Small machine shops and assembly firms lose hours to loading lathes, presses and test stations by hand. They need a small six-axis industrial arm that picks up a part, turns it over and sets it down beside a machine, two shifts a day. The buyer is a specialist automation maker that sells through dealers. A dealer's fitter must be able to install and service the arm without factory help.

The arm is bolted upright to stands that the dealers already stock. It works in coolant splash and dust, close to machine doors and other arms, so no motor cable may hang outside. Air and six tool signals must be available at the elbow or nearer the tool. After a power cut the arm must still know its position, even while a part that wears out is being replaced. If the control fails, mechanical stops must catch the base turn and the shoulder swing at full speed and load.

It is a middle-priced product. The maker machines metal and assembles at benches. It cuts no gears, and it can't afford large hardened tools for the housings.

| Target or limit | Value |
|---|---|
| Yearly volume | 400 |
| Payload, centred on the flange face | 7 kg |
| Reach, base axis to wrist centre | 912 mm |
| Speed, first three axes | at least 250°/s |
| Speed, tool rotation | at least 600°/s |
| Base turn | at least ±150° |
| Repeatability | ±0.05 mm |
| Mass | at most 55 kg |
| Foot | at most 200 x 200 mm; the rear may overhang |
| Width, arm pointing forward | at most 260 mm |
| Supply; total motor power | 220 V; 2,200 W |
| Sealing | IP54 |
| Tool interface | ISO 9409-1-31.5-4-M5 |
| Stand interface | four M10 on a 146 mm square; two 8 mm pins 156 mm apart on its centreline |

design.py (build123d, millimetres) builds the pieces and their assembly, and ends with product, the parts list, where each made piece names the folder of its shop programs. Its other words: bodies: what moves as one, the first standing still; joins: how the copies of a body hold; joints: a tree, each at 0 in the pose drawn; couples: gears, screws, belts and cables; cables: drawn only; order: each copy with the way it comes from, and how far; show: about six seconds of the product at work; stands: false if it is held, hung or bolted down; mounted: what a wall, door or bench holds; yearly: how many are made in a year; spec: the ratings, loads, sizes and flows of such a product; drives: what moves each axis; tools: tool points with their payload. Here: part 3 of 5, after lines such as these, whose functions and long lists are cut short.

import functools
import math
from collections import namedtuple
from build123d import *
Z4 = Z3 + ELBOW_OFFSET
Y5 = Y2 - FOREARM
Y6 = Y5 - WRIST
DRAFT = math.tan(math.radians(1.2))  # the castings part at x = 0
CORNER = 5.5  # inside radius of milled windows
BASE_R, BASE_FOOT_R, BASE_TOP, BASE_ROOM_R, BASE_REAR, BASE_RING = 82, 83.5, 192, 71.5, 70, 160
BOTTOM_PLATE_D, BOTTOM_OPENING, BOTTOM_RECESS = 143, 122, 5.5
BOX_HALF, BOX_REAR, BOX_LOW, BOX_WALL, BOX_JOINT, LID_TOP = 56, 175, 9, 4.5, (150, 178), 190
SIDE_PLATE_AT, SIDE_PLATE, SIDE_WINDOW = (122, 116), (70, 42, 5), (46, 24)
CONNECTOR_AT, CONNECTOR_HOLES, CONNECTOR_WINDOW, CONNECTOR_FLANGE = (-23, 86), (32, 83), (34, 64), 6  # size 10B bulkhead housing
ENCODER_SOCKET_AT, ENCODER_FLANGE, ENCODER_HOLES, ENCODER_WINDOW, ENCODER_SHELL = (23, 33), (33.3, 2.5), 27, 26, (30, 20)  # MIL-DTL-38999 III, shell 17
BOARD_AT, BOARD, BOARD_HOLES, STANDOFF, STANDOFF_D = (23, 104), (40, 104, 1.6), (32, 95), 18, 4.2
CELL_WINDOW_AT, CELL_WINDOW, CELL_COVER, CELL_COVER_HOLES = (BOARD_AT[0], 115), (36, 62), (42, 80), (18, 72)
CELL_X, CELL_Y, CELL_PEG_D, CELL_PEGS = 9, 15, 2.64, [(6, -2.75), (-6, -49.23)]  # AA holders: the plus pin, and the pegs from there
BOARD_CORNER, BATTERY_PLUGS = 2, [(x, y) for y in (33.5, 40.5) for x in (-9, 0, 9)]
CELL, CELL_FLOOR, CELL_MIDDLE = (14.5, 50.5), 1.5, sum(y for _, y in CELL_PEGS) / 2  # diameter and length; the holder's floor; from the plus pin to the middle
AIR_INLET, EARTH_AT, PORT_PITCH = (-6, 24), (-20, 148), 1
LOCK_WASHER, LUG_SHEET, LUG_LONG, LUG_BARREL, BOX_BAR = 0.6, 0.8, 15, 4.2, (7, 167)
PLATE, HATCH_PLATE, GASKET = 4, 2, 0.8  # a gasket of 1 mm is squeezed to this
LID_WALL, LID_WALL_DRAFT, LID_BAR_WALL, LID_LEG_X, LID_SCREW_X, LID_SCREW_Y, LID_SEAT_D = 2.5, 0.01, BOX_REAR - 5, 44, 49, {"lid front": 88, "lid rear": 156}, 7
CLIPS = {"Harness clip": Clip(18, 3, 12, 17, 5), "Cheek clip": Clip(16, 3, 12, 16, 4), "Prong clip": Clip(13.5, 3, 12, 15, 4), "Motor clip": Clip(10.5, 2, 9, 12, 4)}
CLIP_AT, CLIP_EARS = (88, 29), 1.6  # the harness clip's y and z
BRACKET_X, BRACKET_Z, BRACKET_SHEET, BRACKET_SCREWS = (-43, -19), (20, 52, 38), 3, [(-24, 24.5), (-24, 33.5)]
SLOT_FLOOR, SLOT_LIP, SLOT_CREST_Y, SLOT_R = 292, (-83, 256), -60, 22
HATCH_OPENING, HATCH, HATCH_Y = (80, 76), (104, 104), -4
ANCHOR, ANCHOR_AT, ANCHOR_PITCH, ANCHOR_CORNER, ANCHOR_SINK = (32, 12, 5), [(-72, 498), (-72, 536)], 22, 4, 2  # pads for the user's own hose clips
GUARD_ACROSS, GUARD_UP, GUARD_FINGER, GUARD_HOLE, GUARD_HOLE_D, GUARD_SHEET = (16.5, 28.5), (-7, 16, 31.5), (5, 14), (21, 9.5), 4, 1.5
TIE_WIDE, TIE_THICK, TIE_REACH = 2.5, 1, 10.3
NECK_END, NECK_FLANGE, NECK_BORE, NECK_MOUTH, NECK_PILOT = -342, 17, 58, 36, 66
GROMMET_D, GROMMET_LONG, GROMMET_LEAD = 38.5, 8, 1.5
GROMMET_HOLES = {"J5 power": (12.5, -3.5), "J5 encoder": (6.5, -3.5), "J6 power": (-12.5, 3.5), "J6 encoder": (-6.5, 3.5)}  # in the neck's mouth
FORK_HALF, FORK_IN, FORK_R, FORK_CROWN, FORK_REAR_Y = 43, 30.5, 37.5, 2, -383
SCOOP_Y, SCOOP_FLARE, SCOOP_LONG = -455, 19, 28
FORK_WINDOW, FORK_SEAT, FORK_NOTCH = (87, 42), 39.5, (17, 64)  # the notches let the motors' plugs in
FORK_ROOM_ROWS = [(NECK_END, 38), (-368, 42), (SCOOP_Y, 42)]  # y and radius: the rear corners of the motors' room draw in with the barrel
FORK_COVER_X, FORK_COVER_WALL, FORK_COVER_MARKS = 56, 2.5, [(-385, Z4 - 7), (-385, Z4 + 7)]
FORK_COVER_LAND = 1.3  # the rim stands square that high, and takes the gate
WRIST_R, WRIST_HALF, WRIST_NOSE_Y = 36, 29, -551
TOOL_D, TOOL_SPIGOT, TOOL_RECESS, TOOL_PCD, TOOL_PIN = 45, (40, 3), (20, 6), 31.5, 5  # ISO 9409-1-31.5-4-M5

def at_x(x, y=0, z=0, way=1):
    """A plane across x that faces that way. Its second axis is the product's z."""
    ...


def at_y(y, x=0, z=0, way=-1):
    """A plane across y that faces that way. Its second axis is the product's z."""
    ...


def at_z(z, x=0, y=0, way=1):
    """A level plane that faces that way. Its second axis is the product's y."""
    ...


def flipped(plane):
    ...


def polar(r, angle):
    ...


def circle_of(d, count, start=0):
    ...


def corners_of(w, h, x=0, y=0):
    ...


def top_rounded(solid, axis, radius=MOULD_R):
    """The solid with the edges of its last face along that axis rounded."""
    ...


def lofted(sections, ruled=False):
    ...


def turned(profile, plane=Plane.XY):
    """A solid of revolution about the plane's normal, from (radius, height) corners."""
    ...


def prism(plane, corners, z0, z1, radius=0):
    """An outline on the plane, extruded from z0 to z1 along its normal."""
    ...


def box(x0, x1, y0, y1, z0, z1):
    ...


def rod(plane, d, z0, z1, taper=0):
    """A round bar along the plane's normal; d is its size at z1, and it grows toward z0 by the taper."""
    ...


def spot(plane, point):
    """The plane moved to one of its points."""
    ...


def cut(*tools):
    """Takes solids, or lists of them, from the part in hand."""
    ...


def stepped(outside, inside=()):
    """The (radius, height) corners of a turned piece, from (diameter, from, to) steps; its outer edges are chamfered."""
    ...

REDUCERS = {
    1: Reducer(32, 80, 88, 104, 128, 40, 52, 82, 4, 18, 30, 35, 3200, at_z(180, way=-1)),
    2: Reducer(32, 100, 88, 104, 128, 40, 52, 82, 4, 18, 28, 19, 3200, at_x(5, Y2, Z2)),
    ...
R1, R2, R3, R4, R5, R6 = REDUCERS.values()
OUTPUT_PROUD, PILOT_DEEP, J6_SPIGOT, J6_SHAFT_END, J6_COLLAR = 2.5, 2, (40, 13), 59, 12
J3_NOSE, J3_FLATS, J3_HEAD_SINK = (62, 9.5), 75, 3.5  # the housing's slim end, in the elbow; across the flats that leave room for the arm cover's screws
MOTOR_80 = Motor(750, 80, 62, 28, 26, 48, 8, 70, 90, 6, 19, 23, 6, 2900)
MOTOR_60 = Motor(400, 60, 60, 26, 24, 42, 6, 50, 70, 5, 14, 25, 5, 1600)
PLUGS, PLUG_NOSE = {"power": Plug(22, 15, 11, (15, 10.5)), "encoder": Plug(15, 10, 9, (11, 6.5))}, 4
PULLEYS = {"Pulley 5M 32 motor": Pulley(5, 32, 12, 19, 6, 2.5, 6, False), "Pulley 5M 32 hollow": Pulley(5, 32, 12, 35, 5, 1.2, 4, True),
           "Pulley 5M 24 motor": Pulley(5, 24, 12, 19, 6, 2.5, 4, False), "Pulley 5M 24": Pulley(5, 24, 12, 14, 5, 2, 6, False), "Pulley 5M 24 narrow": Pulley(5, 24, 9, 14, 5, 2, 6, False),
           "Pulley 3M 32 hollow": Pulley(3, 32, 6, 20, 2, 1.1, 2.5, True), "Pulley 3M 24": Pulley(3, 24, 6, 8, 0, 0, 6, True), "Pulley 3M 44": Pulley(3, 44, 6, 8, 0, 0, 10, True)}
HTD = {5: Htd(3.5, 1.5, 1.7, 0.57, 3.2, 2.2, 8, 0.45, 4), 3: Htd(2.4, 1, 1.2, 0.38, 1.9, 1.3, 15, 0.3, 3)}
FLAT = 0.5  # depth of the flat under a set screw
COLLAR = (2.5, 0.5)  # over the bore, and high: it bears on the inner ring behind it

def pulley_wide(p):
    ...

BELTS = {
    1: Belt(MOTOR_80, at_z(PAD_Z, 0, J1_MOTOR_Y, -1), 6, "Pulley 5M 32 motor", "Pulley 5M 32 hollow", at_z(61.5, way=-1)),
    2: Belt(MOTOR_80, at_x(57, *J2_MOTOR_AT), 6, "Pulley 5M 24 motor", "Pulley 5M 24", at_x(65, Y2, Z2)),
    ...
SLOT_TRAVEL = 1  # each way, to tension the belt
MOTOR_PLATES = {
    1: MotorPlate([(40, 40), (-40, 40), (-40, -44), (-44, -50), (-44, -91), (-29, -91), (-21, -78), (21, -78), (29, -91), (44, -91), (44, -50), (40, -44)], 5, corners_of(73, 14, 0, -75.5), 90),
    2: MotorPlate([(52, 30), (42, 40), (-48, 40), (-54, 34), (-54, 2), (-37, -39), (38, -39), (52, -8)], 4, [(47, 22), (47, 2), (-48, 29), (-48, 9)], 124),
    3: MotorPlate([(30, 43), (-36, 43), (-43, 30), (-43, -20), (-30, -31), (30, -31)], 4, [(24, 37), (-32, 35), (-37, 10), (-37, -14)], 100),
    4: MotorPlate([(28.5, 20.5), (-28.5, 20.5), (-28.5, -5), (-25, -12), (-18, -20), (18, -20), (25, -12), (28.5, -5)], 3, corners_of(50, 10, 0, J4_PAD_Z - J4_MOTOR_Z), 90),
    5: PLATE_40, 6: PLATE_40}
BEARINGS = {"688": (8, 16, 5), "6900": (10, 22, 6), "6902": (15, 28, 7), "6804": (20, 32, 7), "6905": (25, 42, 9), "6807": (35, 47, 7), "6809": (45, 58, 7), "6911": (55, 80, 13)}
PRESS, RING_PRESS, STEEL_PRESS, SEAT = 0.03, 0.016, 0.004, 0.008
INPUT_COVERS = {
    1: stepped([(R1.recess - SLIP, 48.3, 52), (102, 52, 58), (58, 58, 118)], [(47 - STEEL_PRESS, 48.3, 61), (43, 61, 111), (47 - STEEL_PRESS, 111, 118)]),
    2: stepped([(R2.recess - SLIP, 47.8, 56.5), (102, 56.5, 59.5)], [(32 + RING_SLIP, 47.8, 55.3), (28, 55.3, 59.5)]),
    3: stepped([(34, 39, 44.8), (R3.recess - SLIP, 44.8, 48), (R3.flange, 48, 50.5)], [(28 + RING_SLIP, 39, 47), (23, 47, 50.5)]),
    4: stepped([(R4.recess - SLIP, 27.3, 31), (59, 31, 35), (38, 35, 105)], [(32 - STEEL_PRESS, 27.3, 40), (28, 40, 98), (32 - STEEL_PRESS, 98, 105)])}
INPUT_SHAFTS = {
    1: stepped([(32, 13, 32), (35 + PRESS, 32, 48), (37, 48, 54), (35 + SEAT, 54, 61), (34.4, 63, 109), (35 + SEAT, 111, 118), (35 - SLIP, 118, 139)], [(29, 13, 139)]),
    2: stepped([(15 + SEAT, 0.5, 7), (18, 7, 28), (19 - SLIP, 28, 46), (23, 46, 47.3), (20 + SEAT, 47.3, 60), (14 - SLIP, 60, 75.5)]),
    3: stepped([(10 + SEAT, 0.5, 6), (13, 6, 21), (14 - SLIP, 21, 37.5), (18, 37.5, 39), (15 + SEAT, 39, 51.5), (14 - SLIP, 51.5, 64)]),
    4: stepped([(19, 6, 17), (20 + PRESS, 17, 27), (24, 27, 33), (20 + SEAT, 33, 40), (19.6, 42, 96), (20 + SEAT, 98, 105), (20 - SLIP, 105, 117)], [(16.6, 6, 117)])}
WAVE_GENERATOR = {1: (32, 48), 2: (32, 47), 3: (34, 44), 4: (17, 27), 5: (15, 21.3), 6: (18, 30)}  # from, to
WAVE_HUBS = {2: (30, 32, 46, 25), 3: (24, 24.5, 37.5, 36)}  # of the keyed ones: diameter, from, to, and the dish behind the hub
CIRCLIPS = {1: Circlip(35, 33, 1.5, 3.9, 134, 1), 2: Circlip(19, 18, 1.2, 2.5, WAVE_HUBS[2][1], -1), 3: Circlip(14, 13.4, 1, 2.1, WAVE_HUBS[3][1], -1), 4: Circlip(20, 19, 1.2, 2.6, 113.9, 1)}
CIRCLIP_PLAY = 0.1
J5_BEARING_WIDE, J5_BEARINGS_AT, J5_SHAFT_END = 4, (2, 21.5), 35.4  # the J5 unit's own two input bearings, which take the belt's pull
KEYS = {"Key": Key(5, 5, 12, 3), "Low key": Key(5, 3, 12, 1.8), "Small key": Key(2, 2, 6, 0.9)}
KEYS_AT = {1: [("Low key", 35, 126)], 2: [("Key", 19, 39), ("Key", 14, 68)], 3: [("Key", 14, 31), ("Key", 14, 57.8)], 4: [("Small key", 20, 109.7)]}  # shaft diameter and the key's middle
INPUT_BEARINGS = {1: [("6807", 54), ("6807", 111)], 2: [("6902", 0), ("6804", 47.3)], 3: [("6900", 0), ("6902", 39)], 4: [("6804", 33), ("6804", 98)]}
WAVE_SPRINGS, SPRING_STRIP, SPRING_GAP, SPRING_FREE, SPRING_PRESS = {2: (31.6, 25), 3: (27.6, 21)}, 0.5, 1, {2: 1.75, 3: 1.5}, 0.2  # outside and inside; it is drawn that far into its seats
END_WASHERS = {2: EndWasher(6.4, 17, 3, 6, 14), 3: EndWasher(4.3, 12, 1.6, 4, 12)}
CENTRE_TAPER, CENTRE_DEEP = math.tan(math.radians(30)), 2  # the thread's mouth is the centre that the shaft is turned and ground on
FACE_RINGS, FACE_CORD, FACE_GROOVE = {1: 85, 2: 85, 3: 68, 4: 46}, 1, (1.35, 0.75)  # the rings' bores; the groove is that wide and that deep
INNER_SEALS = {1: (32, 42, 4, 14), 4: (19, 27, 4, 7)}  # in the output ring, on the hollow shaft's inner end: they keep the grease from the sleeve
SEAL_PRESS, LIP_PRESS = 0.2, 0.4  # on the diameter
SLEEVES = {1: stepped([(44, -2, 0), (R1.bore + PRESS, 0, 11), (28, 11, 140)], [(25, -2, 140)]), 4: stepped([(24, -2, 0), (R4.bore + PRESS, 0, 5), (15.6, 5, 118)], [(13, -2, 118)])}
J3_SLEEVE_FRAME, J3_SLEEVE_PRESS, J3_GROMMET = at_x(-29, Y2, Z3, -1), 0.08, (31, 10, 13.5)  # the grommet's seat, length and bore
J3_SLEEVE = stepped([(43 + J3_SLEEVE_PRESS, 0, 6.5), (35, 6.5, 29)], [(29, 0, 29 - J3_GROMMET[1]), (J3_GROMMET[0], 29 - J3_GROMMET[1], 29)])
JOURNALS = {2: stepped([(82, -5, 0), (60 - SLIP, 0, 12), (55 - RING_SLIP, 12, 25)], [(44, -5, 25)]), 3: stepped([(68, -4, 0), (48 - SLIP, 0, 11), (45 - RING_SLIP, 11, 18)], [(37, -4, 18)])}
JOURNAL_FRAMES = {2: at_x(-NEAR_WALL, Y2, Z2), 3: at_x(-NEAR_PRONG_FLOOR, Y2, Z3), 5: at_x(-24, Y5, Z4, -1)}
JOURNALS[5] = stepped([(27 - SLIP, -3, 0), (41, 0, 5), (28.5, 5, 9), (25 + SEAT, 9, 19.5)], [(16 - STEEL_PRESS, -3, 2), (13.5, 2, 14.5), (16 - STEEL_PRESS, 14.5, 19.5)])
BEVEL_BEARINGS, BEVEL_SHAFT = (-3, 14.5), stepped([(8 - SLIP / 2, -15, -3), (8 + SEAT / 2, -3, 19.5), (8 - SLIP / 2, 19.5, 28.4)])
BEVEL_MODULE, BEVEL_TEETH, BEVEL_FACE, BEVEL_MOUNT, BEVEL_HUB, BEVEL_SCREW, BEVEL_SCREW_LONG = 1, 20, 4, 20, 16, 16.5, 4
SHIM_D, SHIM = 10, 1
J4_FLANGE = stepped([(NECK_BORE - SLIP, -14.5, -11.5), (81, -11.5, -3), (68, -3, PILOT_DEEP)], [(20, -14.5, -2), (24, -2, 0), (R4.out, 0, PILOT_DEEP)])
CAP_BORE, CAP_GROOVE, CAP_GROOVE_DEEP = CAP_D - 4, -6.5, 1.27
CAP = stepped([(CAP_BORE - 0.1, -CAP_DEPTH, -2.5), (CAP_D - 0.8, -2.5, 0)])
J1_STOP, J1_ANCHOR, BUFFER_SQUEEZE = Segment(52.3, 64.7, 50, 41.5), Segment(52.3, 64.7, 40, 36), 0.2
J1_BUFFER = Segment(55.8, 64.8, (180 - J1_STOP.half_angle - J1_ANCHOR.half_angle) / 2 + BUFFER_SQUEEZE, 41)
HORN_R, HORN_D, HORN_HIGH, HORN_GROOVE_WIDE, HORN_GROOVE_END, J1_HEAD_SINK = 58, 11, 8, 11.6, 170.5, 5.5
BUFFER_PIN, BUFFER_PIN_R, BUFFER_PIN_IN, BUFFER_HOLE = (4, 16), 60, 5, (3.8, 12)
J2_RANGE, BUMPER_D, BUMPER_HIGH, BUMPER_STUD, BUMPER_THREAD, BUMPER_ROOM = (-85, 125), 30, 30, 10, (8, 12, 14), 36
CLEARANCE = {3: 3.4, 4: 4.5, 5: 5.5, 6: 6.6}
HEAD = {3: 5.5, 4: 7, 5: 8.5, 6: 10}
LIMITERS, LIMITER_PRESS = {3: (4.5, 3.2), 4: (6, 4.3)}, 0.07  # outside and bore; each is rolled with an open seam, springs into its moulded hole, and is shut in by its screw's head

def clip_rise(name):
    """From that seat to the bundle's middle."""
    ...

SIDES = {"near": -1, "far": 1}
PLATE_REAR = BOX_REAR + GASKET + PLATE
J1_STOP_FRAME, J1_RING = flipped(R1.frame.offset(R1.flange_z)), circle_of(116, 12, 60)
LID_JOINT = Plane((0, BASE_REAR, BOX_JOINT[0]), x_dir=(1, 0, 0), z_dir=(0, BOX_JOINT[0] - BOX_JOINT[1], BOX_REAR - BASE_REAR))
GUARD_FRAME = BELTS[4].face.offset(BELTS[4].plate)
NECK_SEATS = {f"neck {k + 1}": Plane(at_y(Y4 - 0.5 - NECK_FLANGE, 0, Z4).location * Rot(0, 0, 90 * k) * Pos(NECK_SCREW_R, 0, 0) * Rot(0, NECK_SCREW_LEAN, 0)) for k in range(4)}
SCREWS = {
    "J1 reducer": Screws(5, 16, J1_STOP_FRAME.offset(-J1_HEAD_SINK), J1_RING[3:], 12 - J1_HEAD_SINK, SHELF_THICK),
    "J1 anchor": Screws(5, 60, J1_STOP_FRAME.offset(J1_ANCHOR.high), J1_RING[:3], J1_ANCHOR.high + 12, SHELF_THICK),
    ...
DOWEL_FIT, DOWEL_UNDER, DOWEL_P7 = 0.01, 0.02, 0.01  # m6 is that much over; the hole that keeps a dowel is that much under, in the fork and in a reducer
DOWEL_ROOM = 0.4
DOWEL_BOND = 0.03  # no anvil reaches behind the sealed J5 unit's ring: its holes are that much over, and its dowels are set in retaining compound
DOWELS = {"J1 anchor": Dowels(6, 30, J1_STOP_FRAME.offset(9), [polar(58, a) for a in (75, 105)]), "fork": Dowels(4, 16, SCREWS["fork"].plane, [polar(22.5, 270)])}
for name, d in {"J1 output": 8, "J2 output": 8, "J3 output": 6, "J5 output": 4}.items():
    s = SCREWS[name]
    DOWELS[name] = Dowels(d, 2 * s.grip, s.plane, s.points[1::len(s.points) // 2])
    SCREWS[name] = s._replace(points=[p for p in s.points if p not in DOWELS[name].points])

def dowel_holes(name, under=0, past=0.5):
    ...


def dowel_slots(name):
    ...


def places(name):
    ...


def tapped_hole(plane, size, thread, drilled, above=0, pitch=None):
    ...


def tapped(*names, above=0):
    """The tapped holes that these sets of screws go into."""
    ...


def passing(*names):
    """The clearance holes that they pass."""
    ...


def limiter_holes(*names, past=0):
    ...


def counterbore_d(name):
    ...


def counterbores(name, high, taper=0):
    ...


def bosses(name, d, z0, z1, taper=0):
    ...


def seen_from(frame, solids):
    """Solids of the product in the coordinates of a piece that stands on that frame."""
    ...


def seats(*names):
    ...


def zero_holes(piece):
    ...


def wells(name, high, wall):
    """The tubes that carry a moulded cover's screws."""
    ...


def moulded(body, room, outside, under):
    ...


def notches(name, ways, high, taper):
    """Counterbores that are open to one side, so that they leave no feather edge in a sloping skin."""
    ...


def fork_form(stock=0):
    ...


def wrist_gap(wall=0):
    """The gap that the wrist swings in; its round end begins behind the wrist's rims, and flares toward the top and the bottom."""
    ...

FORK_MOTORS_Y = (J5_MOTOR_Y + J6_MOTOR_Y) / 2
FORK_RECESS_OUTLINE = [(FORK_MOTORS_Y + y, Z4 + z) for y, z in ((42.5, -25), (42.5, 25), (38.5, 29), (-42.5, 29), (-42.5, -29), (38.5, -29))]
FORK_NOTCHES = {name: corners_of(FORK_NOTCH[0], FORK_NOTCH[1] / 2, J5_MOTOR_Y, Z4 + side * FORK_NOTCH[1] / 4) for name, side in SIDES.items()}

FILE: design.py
@functools.cache
def fork_room():
    with BuildPart() as part:
        add(prism(at_y(0, 0, Z4), corners_of(58, 68), -NECK_END + 10, 449, 7))
        add(turned([(0, NECK_END), *((r, y) for y, r in FORK_ROOM_ROWS), (0, SCOOP_Y)], at_y(0, 0, Z4, 1)), mode=Mode.INTERSECT)
        cut(wrist_gap(4.5))
    return part.part


def make_fork():
    with BuildPart() as part:
        add(fork_form())
        cut(wrist_gap())
        cut(fork_room())
        cut(prism(at_x(0), corners_of(*FORK_WINDOW, FORK_MOTORS_Y, Z4), -FORK_HALF, FORK_HALF, 4.2))
        cut([prism(at_x(0), FORK_RECESS_OUTLINE, s * FORK_SEAT, s * FORK_HALF, 3.2) for s in (1, -1)])
        cut([prism(at_x(0), FORK_NOTCHES[name], side * 20, side * FORK_HALF, 3.2) for name, side in SIDES.items()])
        cut(seats("fork rear", "fork far", "fork near"))
        cut(dowel_holes("fork", DOWEL_UNDER, 2), zero_holes("Fork"))
        cut(tapped("fork", "J5 reducer", "J5 plate", "J6 plate", "near fork cover", "far fork cover"))
    return part.part


def fork_cover_outline(x, inset):
    """The cover's outline at x: a plain round-ended strip at the rim, waisted at its face."""
    t = max(x - FORK_HALF - FORK_COVER_LAND, 0) / (FORK_COVER_X - FORK_HALF - FORK_COVER_LAND)
    front, waist, rear = [FORK_R - 0.3 - t * step - inset for step in (12.5, 16.5, 10)]
    at = lambda y, z: (x, y, Z4 + z)
    edges = [Edge.make_three_point_arc(at(Y5, -front), at(Y5 - front, 0), at(Y5, front)), Edge.make_three_point_arc(at(FORK_REAR_Y, rear), at(FORK_REAR_Y + rear, 0), at(FORK_REAR_Y, -rear))]
    flank = lambda s: [at(Y5, s * front), at(-460, s * waist), at(FORK_REAR_Y, s * rear)]
    return Wire([edges[0], Edge.make_spline(flank(1), [(0, 1, 0)] * 2, parameters=[0, 0.4, 1]), edges[1], Edge.make_spline(flank(-1)[::-1], [(0, -1, 0)] * 2, parameters=[0, 0.6, 1])])


def fork_cover_parts():
    """Drawn for the far side; turned over, it fits the near one."""
    wall = FORK_COVER_WALL
    body = lofted([fork_cover_outline(x, 0) for x in (FORK_HALF - 1, FORK_HALF + FORK_COVER_LAND, FORK_COVER_X)], ruled=True)
    room = top_rounded(lofted([fork_cover_outline(x, inset) for x, inset in ((FORK_HALF - 1, wall - 0.5), (FORK_COVER_X - wall, 1.5 * wall))], ruled=True), Axis.X)
    marks = [rod(at_x(0, y, z), 4.5, FORK_COVER_X + 1, FORK_COVER_X - 1, 0.1) for y, z in FORK_COVER_MARKS]
    name = "far fork cover"
    return body.fuse(*bosses(name, 7.8, -3.4, 0, 0.02)), room.cut(*wells(name, 15, 1.5)), counterbores(name, 15, 0.02) + limiter_holes(name) + marks, box(20, FORK_HALF, -310, -580, 740, 870)


def make_fork_cover():
    return moulded(*fork_cover_parts())

@functools.cache
def wrist_form(stock=0):
    half, nose = WRIST_HALF + stock, Y5 - WRIST_NOSE_Y
    with BuildPart() as part:
        add(turned([(0, -half), (WRIST_R - stock * DRAFT, -half), (WRIST_R + WRIST_HALF * DRAFT, 0), (WRIST_R - stock * DRAFT, half), (0, half)], at_x(0, Y5, Z4)))
        add(turned([(0, 5), (WRIST_R - 1, 5), (R6.flange / 2 - 0.3, nose), (0, nose)], at_y(Y5, 0, Z4)) & box(-half, half, -400, -600, 700, 900))
    return part.part


def make_wrist_body():
    with BuildPart() as part:
        add(wrist_form())
        cut(seats("wrist far", "wrist near", "wrist nose"))
        cut(passing("J5 output"), tapped("J5 journal", "J6 reducer"))
        cut(dowel_slots("J5 output"), zero_holes("Wrist body"))
    return part.part


# ======================================================================== turned pieces
def revolved(profile, *holes):
    """A turned piece with its holes, keyways and flats."""
    with BuildPart() as part:
        with BuildSketch(Plane.XZ):
            Polygon(*profile, align=None)
        revolve(axis=Axis.Z)
        if holes:
            cut(*holes)
    return part.part


O_RING_CORD, O_RING_GROOVE = 1.5, 2  # of the caps; the groove is that wide
CAP_O_RING = (CAP_BORE - 2 * CAP_GROOVE_DEEP, CAP_GROOVE)


def circlip_groove(axis):
    """Its floor diameter, where it starts, and its width."""
    c = CIRCLIPS[axis]
    wide = round(c.thick + CIRCLIP_PLAY, 1)
    return c.floor, min(c.face, c.face + c.way * wide), wide


def groove(floor, z, wide=O_RING_GROOVE):
    return ring(floor, floor + 4, z, z + wide)


def input_cover(axis, *more):
    frame, screws = REDUCERS[axis].frame, f"J{axis} cover"
    return revolved(INPUT_COVERS[axis], [rod(spot(Plane.XY, p), CLEARANCE[SCREWS[screws].size], 0, 70) for p in holes_in(frame, screws)], *more)


def j3_flats():
    return [box(s * J3_FLATS / 2, s * R3.flange, -R3.flange, R3.flange, 0, 60) for s in (1, -1)]


def holes_in(frame, name):
    """Where a set of screws lies in a piece that stands on that frame."""
    return [(round(v.X, 3), round(v.Y, 3)) for v in (frame.to_local_coords(p.origin) for p in places(name))]


def make_j1_input_cover():
    return input_cover(1)


def make_j2_input_cover():
    return input_cover(2)


def make_j3_input_cover():
    return input_cover(3, j3_flats())


def make_j4_input_cover():
    return input_cover(4)


def keyway(name, d, z):
    return Pos(d / 2 - KEYS[name].deep, 0, z) * make_key(name)


def flat(d, z, long=5):
    return box(d / 2 - FLAT, d, -d, d, z - long / 2, z + long / 2)


def pulley_middle(axis, frame):
    """Where the driven pulley's set screw lies along a shaft on that frame."""
    b = BELTS[axis]
    return round(frame.to_local_coords(b.seat.offset(pulley_wide(PULLEYS[b.driven]) / 2).origin).Z, 2)


BEVEL_APEX = JOURNAL_FRAMES[5].to_local_coords(Vector(0, Y5, Z4)).Z
BEVEL_FLATS = [(8, pulley_middle(6, JOURNAL_FRAMES[5])), (8, BEVEL_APEX + BEVEL_SCREW)]


def tapped_centre(axis):
    s = SCREWS[f"J{axis} shaft end"]
    return seen_from(REDUCERS[axis].frame, tapped(f"J{axis} shaft end") + [rod(s.plane.offset(-s.grip), s.size, 0, -CENTRE_DEEP, CENTRE_TAPER)])


def input_shaft(axis, *more):
    return revolved(INPUT_SHAFTS[axis], [keyway(*k) for k in KEYS_AT[axis]], groove(*circlip_groove(axis)), *more)


def make_j1_input_shaft():
    return input_shaft(1)


def make_j2_input_shaft():
    return input_shaft(2, tapped_centre(2))


def make_j3_input_shaft():
    return input_shaft(3, tapped_centre(3))


def make_j4_input_shaft():
    return input_shaft(4)


def make_bevel_shaft():
    return revolved(BEVEL_SHAFT, [flat(*f) for f in BEVEL_FLATS])


def journal(axis):
    return revolved(JOURNALS[axis], seen_from(JOURNAL_FRAMES[axis], passing(f"J{axis} journal", *["cheek clip"] * (axis == 2))))


def make_j2_journal():
    return journal(2)


def make_j3_journal():
    return journal(3)


def make_j5_journal():
    return journal(5)


def make_j1_sleeve():
    return revolved(SLEEVES[1])


def make_j4_sleeve():
    return revolved(SLEEVES[4])


def make_j4_flange():
    return revolved(J4_FLANGE, seen_from(R4.frame, passing("J4 output") + tapped(*NECK_SEATS, above=0.5)))


def make_shoulder_cap():
    return revolved(CAP, groove(*CAP_O_RING))


def make_j3_sleeve():
    return revolved(J3_SLEEVE)


TOOL_FRAME = flipped(R6.frame)
TOOL_THICK = R6.frame.origin.Y - Y6
TOOL_FLANGE = stepped([(TOOL_D, -PILOT_DEEP + 0.5, TOOL_THICK - TOOL_SPIGOT[1]), (TOOL_SPIGOT[0], TOOL_THICK - TOOL_SPIGOT[1], TOOL_THICK)],
                      [(R6.out, -PILOT_DEEP + 0.5, 0), (10, 0, TOOL_THICK - TOOL_RECESS[1]), (TOOL_RECESS[0], TOOL_THICK - TOOL_RECESS[1], TOOL_THICK)])
TOOL_HOLES, TOOL_THREAD, TOOL_PIN_AT, TOOL_PIN_DEEP = circle_of(TOOL_PCD, 4, 45), (5, 8, 10), polar(TOOL_PCD / 2, 90), 7


def make_tool_flange():
    face = Plane.XY.offset(TOOL_THICK)
    return revolved(TOOL_FLANGE, [tapped_hole(spot(face, p), *TOOL_THREAD) for p in TOOL_HOLES], rod(spot(face, TOOL_PIN_AT), TOOL_PIN, 0, -TOOL_PIN_DEEP),
                    seen_from(TOOL_FRAME, passing("J6 output") + counterbores("J6 output", 6) + zero_holes("Tool flange")))


# ======================================================================== pulleys
def pulley_radius(p):
    """Over the teeth."""
    return round(p.teeth * p.pitch / math.pi / 2 - HTD[p.pitch].pitch_line, 2)


def pulley_blank(p):
    h, r, wide = HTD[p.pitch], pulley_radius(p), pulley_wide(p)
    steps = [(2 * (r + h.back + 0.3), 0, h.flange), (2 * r, h.flange, wide)] + [(p.bore + COLLAR[0], wide, wide + COLLAR[1])] * p.collar
    return stepped(steps, [(p.bore, 0, steps[-1][2])])


def keyway_depth(p):
    """From the axis to the top of the hub's keyway."""
    return round(p.bore / 2 + p.proud + 0.05 * p.key, 1)


def groove_flank(p):
    """One side of the groove that lies along x: the floor's centre, the flank's foot and top, the tip's centre, and the tip's end on the rim."""
    h, r = HTD[p.pitch], pulley_radius(p)
    centre, along, across = Vector(r - h.deep + h.groove / 2, 0), Vector(*polar(1, h.flare)), Vector(*polar(1, h.flare + 90))
    start = centre + across * (h.groove / 2 + h.tip)
    tip = start + along * (math.sqrt(start.dot(along) ** 2 + (r - h.tip) ** 2 - start.length ** 2) - start.dot(along))
    return centre, centre + across * h.groove / 2, tip - across * h.tip, tip, tip.normalized() * r


def pulley(name):
    p = PULLEYS[name]
    h, r, wide = HTD[p.pitch], pulley_radius(p), pulley_wide(p)
    _, foot, top, _, rim = groove_flank(p)
    with BuildSketch() as gap:
        with BuildLine():
            flank = Line(foot, top)
            TangentArc(top, rim, tangent=flank % 1)
            Polyline(rim, (r + 1, rim.Y), (r + 1, 0))
            mirror(about=Plane.XZ)
            ThreePointArc(foot, (r - h.deep, 0), (foot.X, -foot.Y))
        make_face()
    with BuildPart() as part:
        with BuildSketch(Plane.XZ):
            Polygon(*pulley_blank(p), align=None)
        revolve(axis=Axis.Z)
        with BuildSketch(Plane.XY.offset(h.flange)):
            with PolarLocations(0, p.teeth):
                add(gap.sketch)
        extrude(amount=wide, mode=Mode.SUBTRACT)
        if p.key:
            cut(box(0, keyway_depth(p), -p.key / 2, p.key / 2, 0, wide + 1))
        cut(rod(Plane((0, 0, wide / 2), z_dir=(1, 0, 0)), h.screw, 0, r + 1))
    return part.part


def make_pulley_5m_32_motor():
    return pulley("Pulley 5M 32 motor")


def make_pulley_5m_32_hollow():
    return pulley("Pulley 5M 32 hollow")


def make_pulley_5m_24_motor():
    return pulley("Pulley 5M 24 motor")


def make_pulley_5m_24():
    return pulley("Pulley 5M 24")


def make_pulley_5m_24_narrow():
    return pulley("Pulley 5M 24 narrow")


def make_pulley_3m_44():
    return pulley("Pulley 3M 44")


def make_pulley_3m_32_hollow():
    return pulley("Pulley 3M 32 hollow")


def make_pulley_3m_24():
    return pulley("Pulley 3M 24")


# ======================================================================== plates, gaskets and brackets
# A flat piece: outline with its corner radius, thickness, round holes (d, x, y), windows (corners, radius), slots (width, x, y, way) and tapped holes (size, x, y)
Flat = namedtuple("Flat", "outline radius thick holes windows slots taps", defaults=([], [], []))


def plate(f):
    with BuildPart() as part:
        with BuildSketch():
            if f.outline:
                fillet(Polygon(*f.outline, align=None).vertices(), f.radius)
            else:
                Circle(f.radius)
            for d, x, y in f.holes + f.taps:
                with Locations((x, y)):
                    Circle(d / 2, mode=Mode.SUBTRACT)
            for wide, x, y, way in f.slots:
                with Locations((x, y)):
                    SlotCenterToCenter(2 * SLOT_TRAVEL, wide, way, mode=Mode.SUBTRACT)
        extrude(amount=f.thick)
        if f.windows:
            cut([prism(Plane.XY, corners, 0, f.thick, radius) for corners, radius in f.windows])
    return part.part


def motor_plate(axis):
    b, p = BELTS[axis], MOTOR_PLATES[axis]
    taps = [(b.motor.screw, *c) for c in holes_in(b.face, f"J{axis} motor")]
    return Flat(p.outline, 3, b.plate, [(b.motor.pilot + 0.4, 0, 0)], [], [(CLEARANCE[p.screw], x, y, p.way) for x, y in p.slots], taps)


def clear(frame, name, extra=0):
    return [(CLEARANCE[SCREWS[name].size] + extra, *p) for p in holes_in(frame, name)]


FRAMES = {"Bottom plate": at_z(BOTTOM_RECESS - GASKET, way=-1), "Hatch plate": at_z(SLOT_FLOOR + GASKET, 0, HATCH_Y),
          "Connector plate": at_y(BOX_REAR + GASKET, way=1), "Side plate": at_x(-BOX_HALF - GASKET, *SIDE_PLATE_AT, -1), "Battery plate": at_y(PLATE_REAR + GASKET, *CELL_WINDOW_AT, 1)}
HATCH_OUTLINE = corners_of(*HATCH)
REAR_OUTLINE = corners_of(2 * BOX_HALF, 167, 0, 94)
REAR = FRAMES["Connector plate"]


def lid_gasket():
    """A U on the box's sides and bar, with a tab round each screw; it is drawn on the sloping joint."""
    up = lambda y: round((y - BASE_REAR) / LID_JOINT.y_dir.Y, 1)
    inner, tab, ends = BOX_HALF - BOX_WALL, LID_SCREW_X - 6, (0.5, up(BOX_REAR))
    front, rear = [up(y) for y in LID_SCREW_Y.values()]
    half = [(BOX_HALF, ends[1]), (BOX_HALF, ends[0]), (tab, ends[0]), (tab, front + 6.5), (inner, front + 6.5), (inner, rear - 6.5), (tab, rear - 6.5), (tab, up(BOX_REAR - BOX_BAR[0]))]
    return Flat(half + [(-x, y) for x, y in half[::-1]], 1.5, 1, [(LID_SEAT_D, s * LID_SCREW_X, y) for s in (1, -1) for y in (front, rear)])


FLATS = {
    "J1 motor plate": motor_plate(1), "J2 motor plate": motor_plate(2), "J3 motor plate": motor_plate(3), "J4 motor plate": motor_plate(4), "Wrist motor plate": motor_plate(5),
    "Bottom plate": Flat(None, BOTTOM_PLATE_D / 2, HATCH_PLATE, clear(FRAMES["Bottom plate"], "bottom plate")),
    "Bottom gasket": Flat(None, BOTTOM_PLATE_D / 2, 1, clear(FRAMES["Bottom plate"], "bottom plate") + [(BOTTOM_OPENING, 0, 0)]),
    "Hatch plate": Flat(HATCH_OUTLINE, 4, HATCH_PLATE, clear(FRAMES["Hatch plate"], "hatch")),
    "Hatch gasket": Flat(HATCH_OUTLINE, 4, 1, clear(FRAMES["Hatch plate"], "hatch"), [(corners_of(*HATCH_OPENING), 8)]),
    "Connector plate": Flat(REAR_OUTLINE, 3, PLATE, clear(REAR, "connector plate") + clear(REAR, "bracket") + [(STANDOFF_D, *p) for p in holes_in(REAR, "board")] + [(ENCODER_WINDOW, -ENCODER_SOCKET_AT[0], ENCODER_SOCKET_AT[1])],
                            [(corners_of(*CONNECTOR_WINDOW, -CONNECTOR_AT[0], CONNECTOR_AT[1]), 3), (corners_of(*CELL_WINDOW, -CELL_WINDOW_AT[0], CELL_WINDOW_AT[1]), 2)], [],
                            [(SCREWS[n].size, *p) for n in ("connector", "encoder socket", "earth", "battery cover") for p in holes_in(REAR, n)] + [(8, -AIR_INLET[0], AIR_INLET[1])]),
    "Connector gasket": Flat(REAR_OUTLINE, 3, 1, clear(REAR, "connector plate"), [(corners_of(2 * BOX_HALF - 23, 150, 0, 94), 4)]),
    "Battery plate": Flat(corners_of(*CELL_COVER), 4, HATCH_PLATE, clear(FRAMES["Battery plate"], "battery cover")),
    "Battery gasket": Flat(corners_of(*CELL_COVER), 4, 1, clear(FRAMES["Battery plate"], "battery cover"), [(corners_of(*CELL_WINDOW), 2)]),
    "Lid gasket": lid_gasket(),
    "Side plate": Flat(corners_of(*SIDE_PLATE[:2]), 4, SIDE_PLATE[2], clear(FRAMES["Side plate"], "side plate")),
    "Side gasket": Flat(corners_of(*SIDE_PLATE[:2]), 4, 1, clear(FRAMES["Side plate"], "side plate"), [(corners_of(*SIDE_WINDOW), CORNER)])}


def make_j1_motor_plate():
    return plate(FLATS["J1 motor plate"])


def make_j2_motor_plate():
    return plate(FLATS["J2 motor plate"])


def make_j3_motor_plate():
    return plate(FLATS["J3 motor plate"])


def make_j4_motor_plate():
    return plate(FLATS["J4 motor plate"])


def make_wrist_motor_plate():
    return plate(FLATS["Wrist motor plate"])


def make_bottom_plate():
    return plate(FLATS["Bottom plate"])


def make_bottom_gasket():
    return plate(FLATS["Bottom gasket"])


def make_hatch_plate():
    return plate(FLATS["Hatch plate"])


def make_hatch_gasket():
    return plate(FLATS["Hatch gasket"])


def make_connector_plate():
    return plate(FLATS["Connector plate"])


def make_connector_gasket():
    return plate(FLATS["Connector gasket"])


def make_battery_plate():
    return plate(FLATS["Battery plate"])


def make_battery_gasket():
    return plate(FLATS["Battery gasket"])


def make_lid_gasket():
    return plate(FLATS["Lid gasket"])


def make_side_plate():
    return plate(FLATS["Side plate"])


def make_side_gasket():
    return plate(FLATS["Side gasket"])


def make_battery_board():
    pegs = [(CELL_PEG_D, side * CELL_X + x, CELL_Y + y) for side in (1, -1) for x, y in CELL_PEGS]
    return plate(Flat(corners_of(*BOARD[:2]), BOARD_CORNER, BOARD[2], [(3.2, *p) for p in corners_of(*BOARD_HOLES)] + pegs))


def make_cable_anchor():
    with BuildPart() as part:
        with BuildSketch():
            RectangleRounded(*ANCHOR[:2], ANCHOR_CORNER)
        extrude(amount=ANCHOR[2])
        with Locations(*[(s * ANCHOR_PITCH / 2, 0, ANCHOR[2]) for s in (1, -1)]):
            CounterBoreHole(CLEARANCE[3] / 2, counterbore_d("anchors") / 2, ANCHOR_SINK)
    return part.part


def segment(s):
    """A length of ring about axis 1, with its middle on +y; z = 0 is the reducer's flange."""
    with BuildPart() as part:
        with BuildSketch():
            Circle(s.outer)
            Circle(s.inner, mode=Mode.SUBTRACT)
            Polygon((0, 0), polar(2 * s.outer, 90 - s.half_angle), polar(2 * s.outer, 90 + s.half_angle), align=None, mode=Mode.INTERSECT)
        extrude(amount=s.high)
    return part.part


def make_j1_stop():
    with BuildPart() as part:
        add(segment(J1_STOP))
        add(rod(at_z(J1_STOP.high, 0, HORN_R), HORN_D, 0, HORN_HIGH))
    return part.part


def buffer_pin(angle, side):
    """The plane across the ring that far from +y, on a buffer's pin; it faces anticlockwise if side is 1."""
    return Plane((*polar(BUFFER_PIN_R, 90 + angle), J1_BUFFER.high / 2), x_dir=(0, 0, 1), z_dir=(*polar(side, 180 + angle), 0))


ANCHOR_ENDS = {name: buffer_pin(-side * J1_ANCHOR.half_angle, -side) for name, side in SIDES.items()}
BUFFER_END = buffer_pin(BUFFER_SQUEEZE - J1_BUFFER.half_angle, -1)


def make_j1_buffer():
    with BuildPart() as part:
        add(segment(J1_BUFFER))
        cut(rod(BUFFER_END, BUFFER_HOLE[0], 1, -BUFFER_HOLE[1]))
    return part.part


def make_j1_anchor():
    with BuildPart() as part:
        add(segment(J1_ANCHOR))
        cut(seen_from(J1_STOP_FRAME, passing("J1 anchor") + [dowel_holes("J1 anchor")[0], dowel_holes("J1 anchor", -DOWEL_ROOM)[1]]))
        cut([rod(end, BUFFER_PIN[0], 1, -BUFFER_PIN_IN) for end in ANCHOR_ENDS.values()])
    return part.part


# An angle of sheet is bent up at a radius of one thickness; z = 0 is the underside of its foot, which lies toward +x.
# Its blank, the x of its wall's outer face, and the y between which the bend runs.
Angle = namedtuple("Angle", "blank wall ends")
BEND_FACTOR = 0.38


def bend_allowance(sheet):
    return math.pi / 2 * (1 + BEND_FACTOR) * sheet


def unfolded(wall, sheet, high):
    """Where that height on an angle's wall lies in its blank."""
    return wall + 4 * sheet - bend_allowance(sheet) - high


def guard_angle():
    low, step, tip = GUARD_UP
    inner, outer, hole = [unfolded(GUARD_ACROSS[0], GUARD_SHEET, out) for out in (*GUARD_FINGER, GUARD_HOLE[1])]
    outline = [(GUARD_ACROSS[1], low), (GUARD_ACROSS[1], step), (inner, step), (inner, tip), (outer, tip), (outer, low)]
    return Angle(Flat(outline, 1.5, GUARD_SHEET, clear(GUARD_FRAME, "guard") + [(GUARD_HOLE_D, hole, GUARD_HOLE[0])]), GUARD_ACROSS[0], (low, step))


BRACKET_FRAME = at_y(PLATE_REAR - PLATE)


def bracket_angle():
    (wall, edge), (low, top, step), screw = BRACKET_X, BRACKET_Z, SCREWS["harness clip"].plane.origin
    hole = unfolded(wall, BRACKET_SHEET, BRACKET_FRAME.origin.Y - screw.Y)
    outline = [(edge, low), (edge, step), (hole + 20, step), (hole + 8, top), (hole - 8, top), (hole - 8, low)]
    return Angle(Flat(outline, 3, BRACKET_SHEET, [], [], [], [(4, *p) for p in BRACKET_SCREWS] + [(5, hole, screw.Z)]), wall, (low, step))


def bent(angle):
    blank, t, (low, high) = plate(angle.blank), angle.blank.thick, angle.ends
    heel = angle.wall + 2 * t
    wall = blank & box(-200, heel - bend_allowance(t), -100, 100, -1, t + 1)
    with BuildPart() as part:
        add(blank & box(heel, 100, -100, 100, -1, t + 1))
        with BuildSketch(at_y(high, heel, 2 * t)):
            Circle(2 * t)
            Circle(t, mode=Mode.SUBTRACT)
            Rectangle(4 * t, 4 * t, align=Align.MAX, mode=Mode.INTERSECT)
        extrude(amount=high - low)
        add(Pos(angle.wall, 0, 2 * t) * Rot(0, 90, 0) * Pos(bend_allowance(t) - heel, 0, 0) * wall)
    return part.part


def make_belt_guard():
    return bent(guard_angle())


def make_clip_bracket():
    return bent(bracket_angle())


# ======================================================================== bought units
def ring(d0, d1, z0, z1):
    return turned([(d0 / 2, z0), (d1 / 2, z0), (d1 / 2, z1), (d0 / 2, z1)])


REDUCER_TAPS = {1: ["J1 cover"], 2: ["J2 reducer", "J2 cover"], 3: ["J3 cover"], 4: ["J4 cover"]}
REDUCER_HOLES = {1: ["J1 reducer", "J1 anchor"], 3: ["J3 reducer"], 4: ["J4 reducer"], 5: ["J5 reducer"], 6: ["J6 reducer"]}


def cup(r):
    """The flexspline's outside diameter."""
    return round(2.54 * r.size, 1)


def rollers(r, grow=0):
    """The square section that the crossed rollers run in."""
    half, z = min(r.ring - OUTPUT_PROUD, r.body - r.out) / 2 - 1.2 + grow, (r.ring + OUTPUT_PROUD) / 2
    return turned([(r.out / 2 - half, z), (r.out / 2, z - half), (r.out / 2 + half, z), (r.out / 2, z + half)])


def make_circular_spline(axis):
    r = REDUCERS[axis]
    with BuildPart() as part:
        outside = [(r.body, OUTPUT_PROUD, r.flange_z), (r.flange, r.flange_z, r.length)] if r.flange > r.body else [(r.body, OUTPUT_PROUD, r.length)]
        if axis == 3:
            outside[:1] = [(J3_NOSE[0], OUTPUT_PROUD, J3_NOSE[1]), (r.body, J3_NOSE[1], r.flange_z)]
        add(turned(stepped(outside, [(r.out + 0.1, OUTPUT_PROUD, r.ring + 0.5), (r.recess, r.ring + 0.5, r.length)])))
        if axis == 1:
            cut(seen_from(r.frame, counterbores("J1 reducer", J1_HEAD_SINK) + dowel_holes("J1 anchor", DOWEL_P7)))
        if axis in FACE_RINGS:
            middle, (wide, deep) = FACE_RINGS[axis] + FACE_CORD, FACE_GROOVE
            cut(ring(middle - wide, middle + wide, r.length - deep, r.length))
        if axis == 3:
            cut(j3_flats(), seen_from(r.frame, counterbores("J3 reducer", J3_HEAD_SINK)))
        if axis == 4:
            cut(seen_from(r.frame, notches("J4 reducer", range(0, 360, 60), r.flange_z, 0)))
        if axis == 5:  # sealed units with an input shaft of their own
            add(ring(r.bore, r.recess, J5_BEARINGS_AT[1], r.length))
        if axis == 6:
            end = r.length + J6_SPIGOT[1]
            add(turned(stepped([(J6_SPIGOT[0], r.length, end)], [(r.recess, r.length, end - 8), (r.shaft + 0.06, end - 8, end)])))
            cut(seen_from(r.frame, counterbores("J6 reducer", 2)))
        cut(rollers(r))
        cut(seen_from(r.frame, tapped(*REDUCER_TAPS.get(axis, [])) + passing(*REDUCER_HOLES.get(axis, []))))
    return part.part


def make_crossed_rollers(axis):
    return rollers(REDUCERS[axis])


def output_bore(axis):
    """The steps in an output ring: for a sleeve and a seal, for a pilot bearing, or none."""
    r = REDUCERS[axis]
    if axis in INNER_SEALS:
        track, seat, _, z = INNER_SEALS[axis]
        return [(r.bore, 0, z - 2), (track + 2, z - 2, z), (seat, z, r.ring)]
    if axis in INPUT_BEARINGS:
        wide = BEARINGS[INPUT_BEARINGS[axis][0][0]][2]
        return [(r.bore - STEEL_PRESS, 0, wide), (r.bore - 4, wide, r.ring)]
    return [(r.bore, 0, r.ring)] if r.bore else []


def make_flexspline(axis):
    r, name = REDUCERS[axis], f"J{axis} output"
    boss, rim, end = min(round(0.4 * cup(r)), r.out / 2 - 1), cup(r) / 2, WAVE_GENERATOR[axis][1]
    with BuildPart() as part:
        add(turned(stepped([(r.out, 0, r.ring)], output_bore(axis))))
        add(turned([(boss - 2, r.ring), (boss, r.ring), (boss, r.ring + 1), (rim, r.ring + 1), (rim, end), (rim - 0.8, end), (rim - 0.8, r.ring + 1.8), (boss - 2, r.ring + 1.8)]))
        cut(rollers(r, 0.05))
        cut(seen_from(r.frame, tapped(name) + (dowel_holes(name, -DOWEL_BOND if axis == 5 else DOWEL_P7) if name in DOWELS else [])))
    return part.part


def make_j5_input_bearing():
    return ring(R5.shaft, R5.bore - 0.06, 0, J5_BEARING_WIDE)


def make_wave_generator(axis):
    r, (z0, z1) = REDUCERS[axis], WAVE_GENERATOR[axis]
    with BuildPart() as part:
        add(rod(Plane.XY, cup(r) - 1.7, z0, z1))
        if axis in WAVE_HUBS:
            hub, start, end, dish = WAVE_HUBS[axis]
            add(rod(Plane.XY, hub, start, end))
            cut(rod(Plane.XY, dish, end, z1), box(0, r.shaft / 2 + 2.3, -KEYS["Key"].wide / 2, KEYS["Key"].wide / 2, 0, z1))
        if axis < 5:
            cut(rod(Plane.XY, r.shaft, 0, z1))
        if axis == 5:
            add(rod(Plane.XY, r.shaft, J5_BEARINGS_AT[0], J5_SHAFT_END))
            cut(flat(r.shaft, pulley_middle(5, r.frame)))
        if axis == 6:
            apex = Y5 - r.frame.origin.Y
            add([rod(Plane.XY, r.shaft, z1, J6_SHAFT_END - 2), rod(Plane.XY, J6_COLLAR, r.length + J6_SPIGOT[1] + 0.3, apex - BEVEL_MOUNT - SHIM)])
            cut(flat(r.shaft, apex - BEVEL_SCREW))
    return part.part


def corner_flank(m):
    """From a motor's axis to the flanks that its relieved corners leave."""
    return m.pcd / 2 - HEAD[m.screw] / 2 - 0.6


def socket(m, kind):
    """The part of a motor that has that socket, and its mouth: z points out, and x along the plug."""
    side = 1 if kind == "power" else -1
    if m is MOTOR_80:  # side by side, on a corner flank
        mouth = Plane((*polar(corner_flank(m), 45), -m.stator - m.brake / 2), x_dir=(0, 0, 1), z_dir=(1, 1, 0))
        return "brake", spot(mouth, (0, 1 + side * (PLUGS[kind].wide / 2 + 1)))
    if m is MOTOR_60:  # side by side, in the end
        return "encoder", at_z(-m.stator - m.brake - m.encoder, 0, side * (PLUGS[kind].wide / 2 + 1) - 2.5, -1)
    offset = (PLUGS["power"].wide - PLUGS[kind].wide) / 2  # in a row, on a flank
    return "stator" if side > 0 else "brake", Plane((m.frame / 2, -offset, -m.stator + side * PLUGS[kind].long / 2 + 3 * (side > 0)), x_dir=(0, 0, 1), z_dir=(1, 0, 0))


def plug_nose(kind, plane=Plane.XY, tight=0):
    """One corner is cut off as its key."""
    a, b = [(size - tight) / 2 for size in PLUGS[kind].nose]
    return prism(plane, [(-a, -b), (a, -b), (a, b - 2), (a - 2, b), (-a, b)], -PLUG_NOSE, 0)


def sockets(m, name):
    return [plug_nose(kind, socket(m, kind)[1], PRESS) for kind in PLUGS if socket(m, kind)[0] == name]


def make_plug(kind):
    """z = 0 is the face that lies on the motor."""
    p = PLUGS[kind]
    with BuildPart() as part:
        with BuildSketch():
            RectangleRounded(p.long, p.wide, 1)
        extrude(amount=p.high)
        chamfer(part.faces().sort_by(Axis.Z)[-1].edges(), 0.8)
        add(plug_nose(kind))
    return part.part


def motor_section(m, z0, z1):
    """The square body, relieved at its corners for the screws."""
    with BuildPart() as part:
        with BuildSketch(Plane.XY.offset(z0)):
            Rectangle(m.frame, m.frame)
            with PolarLocations(corner_flank(m) + 10, 4, 45):
                Rectangle(20, 40, mode=Mode.SUBTRACT)
        extrude(amount=z1 - z0)
    return part.part

def make_motor_stator(m):
    with BuildPart() as part:
        with BuildSketch():
            RectangleRounded(m.frame, m.frame, m.frame / 10)
            with PolarLocations(m.pcd / 2, 4, 45):
                Circle(CLEARANCE[m.screw] / 2, mode=Mode.SUBTRACT)
        extrude(amount=-m.flange)
        add([motor_section(m, -m.stator, -m.flange), rod(Plane.XY, m.pilot, 0, 2.5)])
        cut(rod(Plane.XY, 0.55 * m.frame, -m.stator + 3, -m.flange - 3), rod(Plane.XY, m.shaft + 0.06, -m.stator, 3), sockets(m, "stator"))
    return part.part


def make_motor_rotor(m):
    with BuildPart() as part:
        add([rod(Plane.XY, m.shaft, -m.stator - m.brake - m.encoder / 2, m.shaft_long), rod(Plane.XY, 0.55 * m.frame - 1, -m.stator + 3.2, -m.flange - 3.2)])
        add(rod(Plane.XY, 0.6 * m.frame, -m.stator - m.brake / 2 - 1, -m.stator - m.brake / 2 + 1))  # the brake's disc
        if m.key:
            add(box(0, m.shaft / 2 + m.key / 2 - 0.5, -m.key / 2, m.key / 2, 7, m.shaft_long - 1))
        else:
            cut(flat(m.shaft, m.shaft_long - 3.5, 7))
    return part.part


def make_motor_brake(m):
    middle = -m.stator - m.brake / 2
    with BuildPart() as part:
        add(motor_section(m, -m.stator - m.brake, -m.stator))
        cut(sockets(m, "brake"), rod(Plane.XY, m.shaft + 1, -m.stator - m.brake, -m.stator), rod(Plane.XY, 0.6 * m.frame + 1, middle - 1.2, middle + 1.2))
    return part.part


def make_motor_encoder(m):
    top = -m.stator - m.brake
    with BuildPart() as part:
        add(turned(stepped([(m.encoder_d, top - m.encoder, top)])))
        cut(rod(Plane.XY, m.shaft + 1, top - m.encoder / 2 - 1, top), sockets(m, "encoder"))
    return part.part


def belt_layout(axis):
    """The belt's plane, with x from the driven pulley to the motor; the distance between them, and their radii."""
    b = BELTS[axis]
    h, far = HTD[PULLEYS[b.driven].pitch], b.seat.to_local_coords(b.face.origin)
    along = b.seat.from_local_coords((far.X, far.Y)) - b.seat.origin
    return Plane(b.seat.offset(h.margin / 2).origin, x_dir=along, z_dir=b.seat.z_dir), along.length, pulley_radius(PULLEYS[b.driven]), pulley_radius(PULLEYS[b.driver])


def belt_name(axis):
    _, span, r0, r1 = belt_layout(axis)
    b = BELTS[axis]
    pitch, teeth = PULLEYS[b.driven].pitch, (PULLEYS[b.driven].teeth + PULLEYS[b.driver].teeth) / 2
    return f"toothed belt HTD {pitch * round((2 * span + (r0 - r1) ** 2 / span) / pitch + teeth)}-{pitch}M-{PULLEYS[b.driven].belt}"


def make_belt(axis):
    """Its teeth are drawn on the two free runs."""
    _, span, r0, r1 = belt_layout(axis)
    pitch = PULLEYS[BELTS[axis].driven].pitch
    h, turn = HTD[pitch], math.degrees(math.acos((r0 - r1) / span))
    def loop(grow):
        a, b = Vector(*polar(r0 + grow, turn)), Vector(*polar(r1 + grow, turn)) + Vector(span, 0)
        low = lambda p: Vector(p.X, -p.Y)
        return Face(Wire([Edge.make_line(a, b), Edge.make_three_point_arc(b, (span + r1 + grow, 0), low(b)), Edge.make_line(low(b), low(a)), Edge.make_three_point_arc(low(a), (-r0 - grow, 0), a)])), a, b
    inner, a, b = loop(0.02)
    free = max(3, math.ceil(math.sqrt(2 * r0 * (h.deep + 1)) / pitch + 0.4))
    teeth = [a + (b - a) * (s / span) for s in range(free * pitch, int(span - (free - 0.5) * pitch), pitch)]
    with BuildPart() as part:
        with BuildSketch():
            add(loop(h.back)[0])
            add(inner, mode=Mode.SUBTRACT)
            with Locations(*[(p.X, s * (p.Y - 0.3)) for p in teeth for s in (1, -1)]):
                Circle(h.groove / 2 - 0.1)
        extrude(amount=PULLEYS[BELTS[axis].driven].belt)
    return part.part


def bearing_split(name):
    bore, outside, _ = BEARINGS[name]
    return round(bore + 0.32 * (outside - bore), 1)


def ball_row(name, r):
    """Where the balls stand in the inner ring's race, from that radius inward."""
    bore, outside, wide = BEARINGS[name]
    deep = (outside - bore) / 20
    return [(r, wide / 2 - 2 * deep), (r - deep, wide / 2), (r, wide / 2 + 2 * deep)]


def make_inner_ring(name):
    bore, _, wide = BEARINGS[name]
    a, b = bore / 2, bearing_split(name) / 2
    return turned([(a + 0.3, 0), (b, 0), *ball_row(name, b), (b, wide), (a + 0.3, wide), (a, wide - 0.3), (a, 0.3)])


def make_outer_ring(name):
    """With the balls, the cage and the two seals."""
    _, outside, wide = BEARINGS[name]
    a, b, c = bearing_split(name) / 2 + 0.03, (outside + bearing_split(name)) / 4, outside / 2
    return turned([(a, 0.3), (b, 0.3), (b, 0), (c - 0.3, 0), (c, 0.3), (c, wide - 0.3), (c - 0.3, wide), (b, wide), (b, wide - 0.3), (a, wide - 0.3), *ball_row(name, a)[::-1]])


def make_lip_seal(shaft, bore, wide, _):
    a, c = (shaft - LIP_PRESS) / 2, (bore + SEAL_PRESS) / 2
    return turned([(c, 0), (c, wide), (c - 1, wide), (c - 1, 1), (a + 1.6, 1), (a + 1, wide - 0.4), (a, wide - 0.8), (a + 0.7, 0)])


def make_o_ring(bore, cord):
    with BuildPart() as part:
        Torus((bore + cord) / 2, cord / 2)
    return part.part


def make_wave_spring(axis):
    """A ring of strip with three waves; z = 0 is the middle of its gap."""
    outside, inside = WAVE_SPRINGS[axis]
    step, high = (outside + inside) / 12, (SPRING_GAP + SPRING_PRESS - SPRING_STRIP) / 2
    with BuildPart() as part:
        with BuildSketch(Plane.XZ):
            with BuildLine():
                upper, lower = [Spline(*[(k * step / 2, high * math.sin(k * math.pi / 4) + s * SPRING_STRIP / 2) for k in range(-10, 11)]) for s in (1, -1)]
                for end in (0, 1):
                    Line(upper @ end, lower @ end)
            make_face()
        extrude(amount=outside, both=True)
        add(ring(inside, outside, -2, 2), mode=Mode.INTERSECT)
    return part.part


def make_circlip(axis):
    _, floor, thick, rim, *_ = CIRCLIPS[axis]
    eyes = [polar(floor / 2 + 2, s * 250 / floor) for s in (1, -1)]
    with BuildPart() as part:
        with BuildSketch():
            with Locations((-rim / 4, 0)):
                Circle(floor / 2 + 0.75 * rim)
            with Locations(*eyes):
                Circle(1.7)
                Circle(0.85, mode=Mode.SUBTRACT)
            Circle(floor / 2, mode=Mode.SUBTRACT)
            Rectangle(floor, 1.2, align=(Align.MIN, Align.CENTER), mode=Mode.SUBTRACT)
        extrude(amount=thick)
    return part.part


def make_end_washer(axis):
    w = END_WASHERS[axis]
    return ring(w.bore, w.d, 0, w.thick)


def make_dowel(d, length):
    """z = 0 is its outer end."""
    return turned(stepped([(d + DOWEL_FIT, -length, 0)]))


def make_bumper():
    """Its base plate and stud are bonded in; z = 0 is its seat."""
    r, stud = BUMPER_D / 2, BUMPER_THREAD[0] / 2
    return turned([(0, -BUMPER_STUD), (stud - 1, -BUMPER_STUD), (stud, 1 - BUMPER_STUD), (stud, 0), (r, 0), (r, BUMPER_HIGH - 3), (r - 2, BUMPER_HIGH), (0, BUMPER_HIGH)])


def make_limiter(size, long):
    """z = 0 is the end under the screw's head."""
    return ring(*LIMITERS[size][::-1], -long, 0)


def make_key(name):
    k = KEYS[name]
    with BuildPart() as part:
        with BuildSketch(Plane.YZ):
            SlotOverall(k.long, k.wide, rotation=90)
        extrude(amount=k.high)
    return part.part


def make_mitre_gear():
    """z = 0 is the apex of its pitch cone."""
    m, radius = BEVEL_MODULE, BEVEL_MODULE * BEVEL_TEETH / 2
    cone, slant, square = radius * math.sqrt(2), Vector(1, 0, 1).normalized(), Vector(1, 0, -1).normalized()
    involute = lambda a: math.tan(a) - a
    def flank(high):
        r, base = cone + high, cone * math.cos(math.radians(20))
        half = (math.pi * m / 2 - 0.09) / 2 / cone + involute(math.radians(20)) - involute(math.acos(min(base / r, 1)))
        return r * math.cos(half) - cone, r * math.sin(half)
    side = [flank(h * m) for h in (-1.6, -0.8, -0.4, 0, 0.35, 0.7, 0.95)]
    outline = [slant * cone + square * u + Vector(0, v, 0) for u, v in side + [(u, -v) for u, v in side[::-1]]]
    toe, root = 1 - BEVEL_FACE / cone, slant * cone - square * 1.25 * m
    tooth = lofted([Wire.make_polygon([p * k for p in outline]) for k in (toe, 1)], ruled=True)
    with BuildPart() as part:
        add(turned([(4, root.Z * toe), (root.X * toe, root.Z * toe), (root.X + 0.05, root.Z + 0.05), (BEVEL_HUB / 2, 12.1), (BEVEL_HUB / 2, BEVEL_MOUNT), (4, BEVEL_MOUNT)]))
        with PolarLocations(0, BEVEL_TEETH):
            add(tooth)
        cut(rod(Plane((0, 0, BEVEL_SCREW), z_dir=(1, 0, 0)), 3, 0, BEVEL_HUB))
    return part.part


def make_screw(kind, size, length):
    """z = 0 is the face under the head."""
    r, tip = size / 2, 0.12 * size
    if kind == "ISO4026":
        profile, key, top = [(0, 0), (r, 0)], size / 2, 0
    elif kind == "ISO7380":
        head, top = 0.95 * size, 0.55 * size
        profile, key = [(0, top), (0.45 * head, top), (0.9 * head, 0.4 * top), (head, 0.15 * top), (head, 0), (r, 0)], size / 2 + 0.5
    else:
        head, top = HEAD[size] / 2, size
        profile, key = [(0, top), (0.9 * head, top), (head, 0.9 * top), (head, 0), (r, 0)], min(max(size - 1, 2.5), 6)
    with BuildPart() as part:
        add(turned(profile + [(r, tip - length), (r - tip, -length), (0, -length)]))
        with BuildSketch(Plane.XY.offset(top)):
            RegularPolygon(key / 2, 6, major_radius=False)
        extrude(amount=-0.45 * (top or size), mode=Mode.SUBTRACT)
    return part.part


def make_standoff():
    return ring(3, STANDOFF_D, 0, STANDOFF)


def make_cell_holder():
    """A trough with a contact at each end, and two pegs; z = 0 is its seat on the board."""
    d, long = CELL
    with BuildPart() as part:
        add(prism(Plane.XY, corners_of(17, long + 6), 0, 8))
        add([rod(at_z(0, x, y - CELL_MIDDLE), CELL_PEG_D - 0.14, -BOARD[2], 1) for x, y in CELL_PEGS])
        cut(rod(at_y(0, 0, CELL_FLOOR + d / 2), d, -long / 2, long / 2))
    return part.part


def make_lithium_cell():
    r, half = CELL[0] / 2, CELL[1] / 2
    return turned([(0, -half), (r, -half), (r, half), (0, half)], at_y(0))


def make_clip(name):
    """A rubber-lined band; z = 0 is the face of its ears, under the screw's head."""
    c = CLIPS[name]
    axis = at_y(0, c.arm, clip_rise(name))
    with BuildPart() as part:
        add([rod(axis, c.bore + 2 * c.rim, -c.wide / 2, c.wide / 2), box(-c.wide / 2, c.arm, -c.wide / 2, c.wide / 2, -CLIP_EARS, 0)])
        cut(rod(axis, c.bore, -c.wide, c.wide), rod(Plane.XY, c.screw + 0.3, -CLIP_EARS, 0))
    return part.part


def make_guard_tie():
    """Round the guard's finger and the four cables on it."""
    inside = corners_of(TIE_REACH, GUARD_UP[2] - GUARD_HOLE[0] - TIE_THICK / 2, GUARD_ACROSS[0] + TIE_REACH / 2, (GUARD_UP[2] + GUARD_HOLE[0] + TIE_THICK / 2) / 2)
    with BuildPart() as part:
        with BuildSketch():
            offset(Polygon(*inside, align=None), TIE_THICK)
            Polygon(*inside, align=None, mode=Mode.SUBTRACT)
        extrude(amount=TIE_WIDE / 2, both=True)
    return part.part


def make_bundle_tie(bore):
    with BuildPart() as part:
        with BuildSketch():
            Circle(bore / 2 + TIE_THICK)
            with Locations((bore / 2 + 2, 0)):
                Rectangle(4, 4.5)
            Circle(bore / 2, mode=Mode.SUBTRACT)
        extrude(amount=TIE_WIDE / 2, both=True)
    return part.part


def make_neck_grommet():
    with BuildPart() as part:
        with BuildSketch():
            Circle(GROMMET_D / 2)
            for name, place in GROMMET_HOLES.items():
                with Locations(place):
                    Circle((HARNESS[name][0] - SEAL_PRESS) / 2, mode=Mode.SUBTRACT)
        extrude(amount=GROMMET_LONG)
        chamfer(part.faces().sort_by(Axis.Z)[0].outer_wire().edges(), GROMMET_LEAD)
    return part.part


def make_j3_grommet():
    """Its mouth is flared, so that the harness bends over a round edge."""
    seat, long, bore = J3_GROMMET
    with BuildPart() as part:
        add(ring(bore, seat + SEAL_PRESS, -long, 0))
        fillet(part.faces().sort_by(Axis.Z)[-1].inner_wires()[0].edges(), 4)
        chamfer(part.faces().sort_by(Axis.Z)[0].outer_wire().edges(), GROMMET_LEAD)
    return part.part
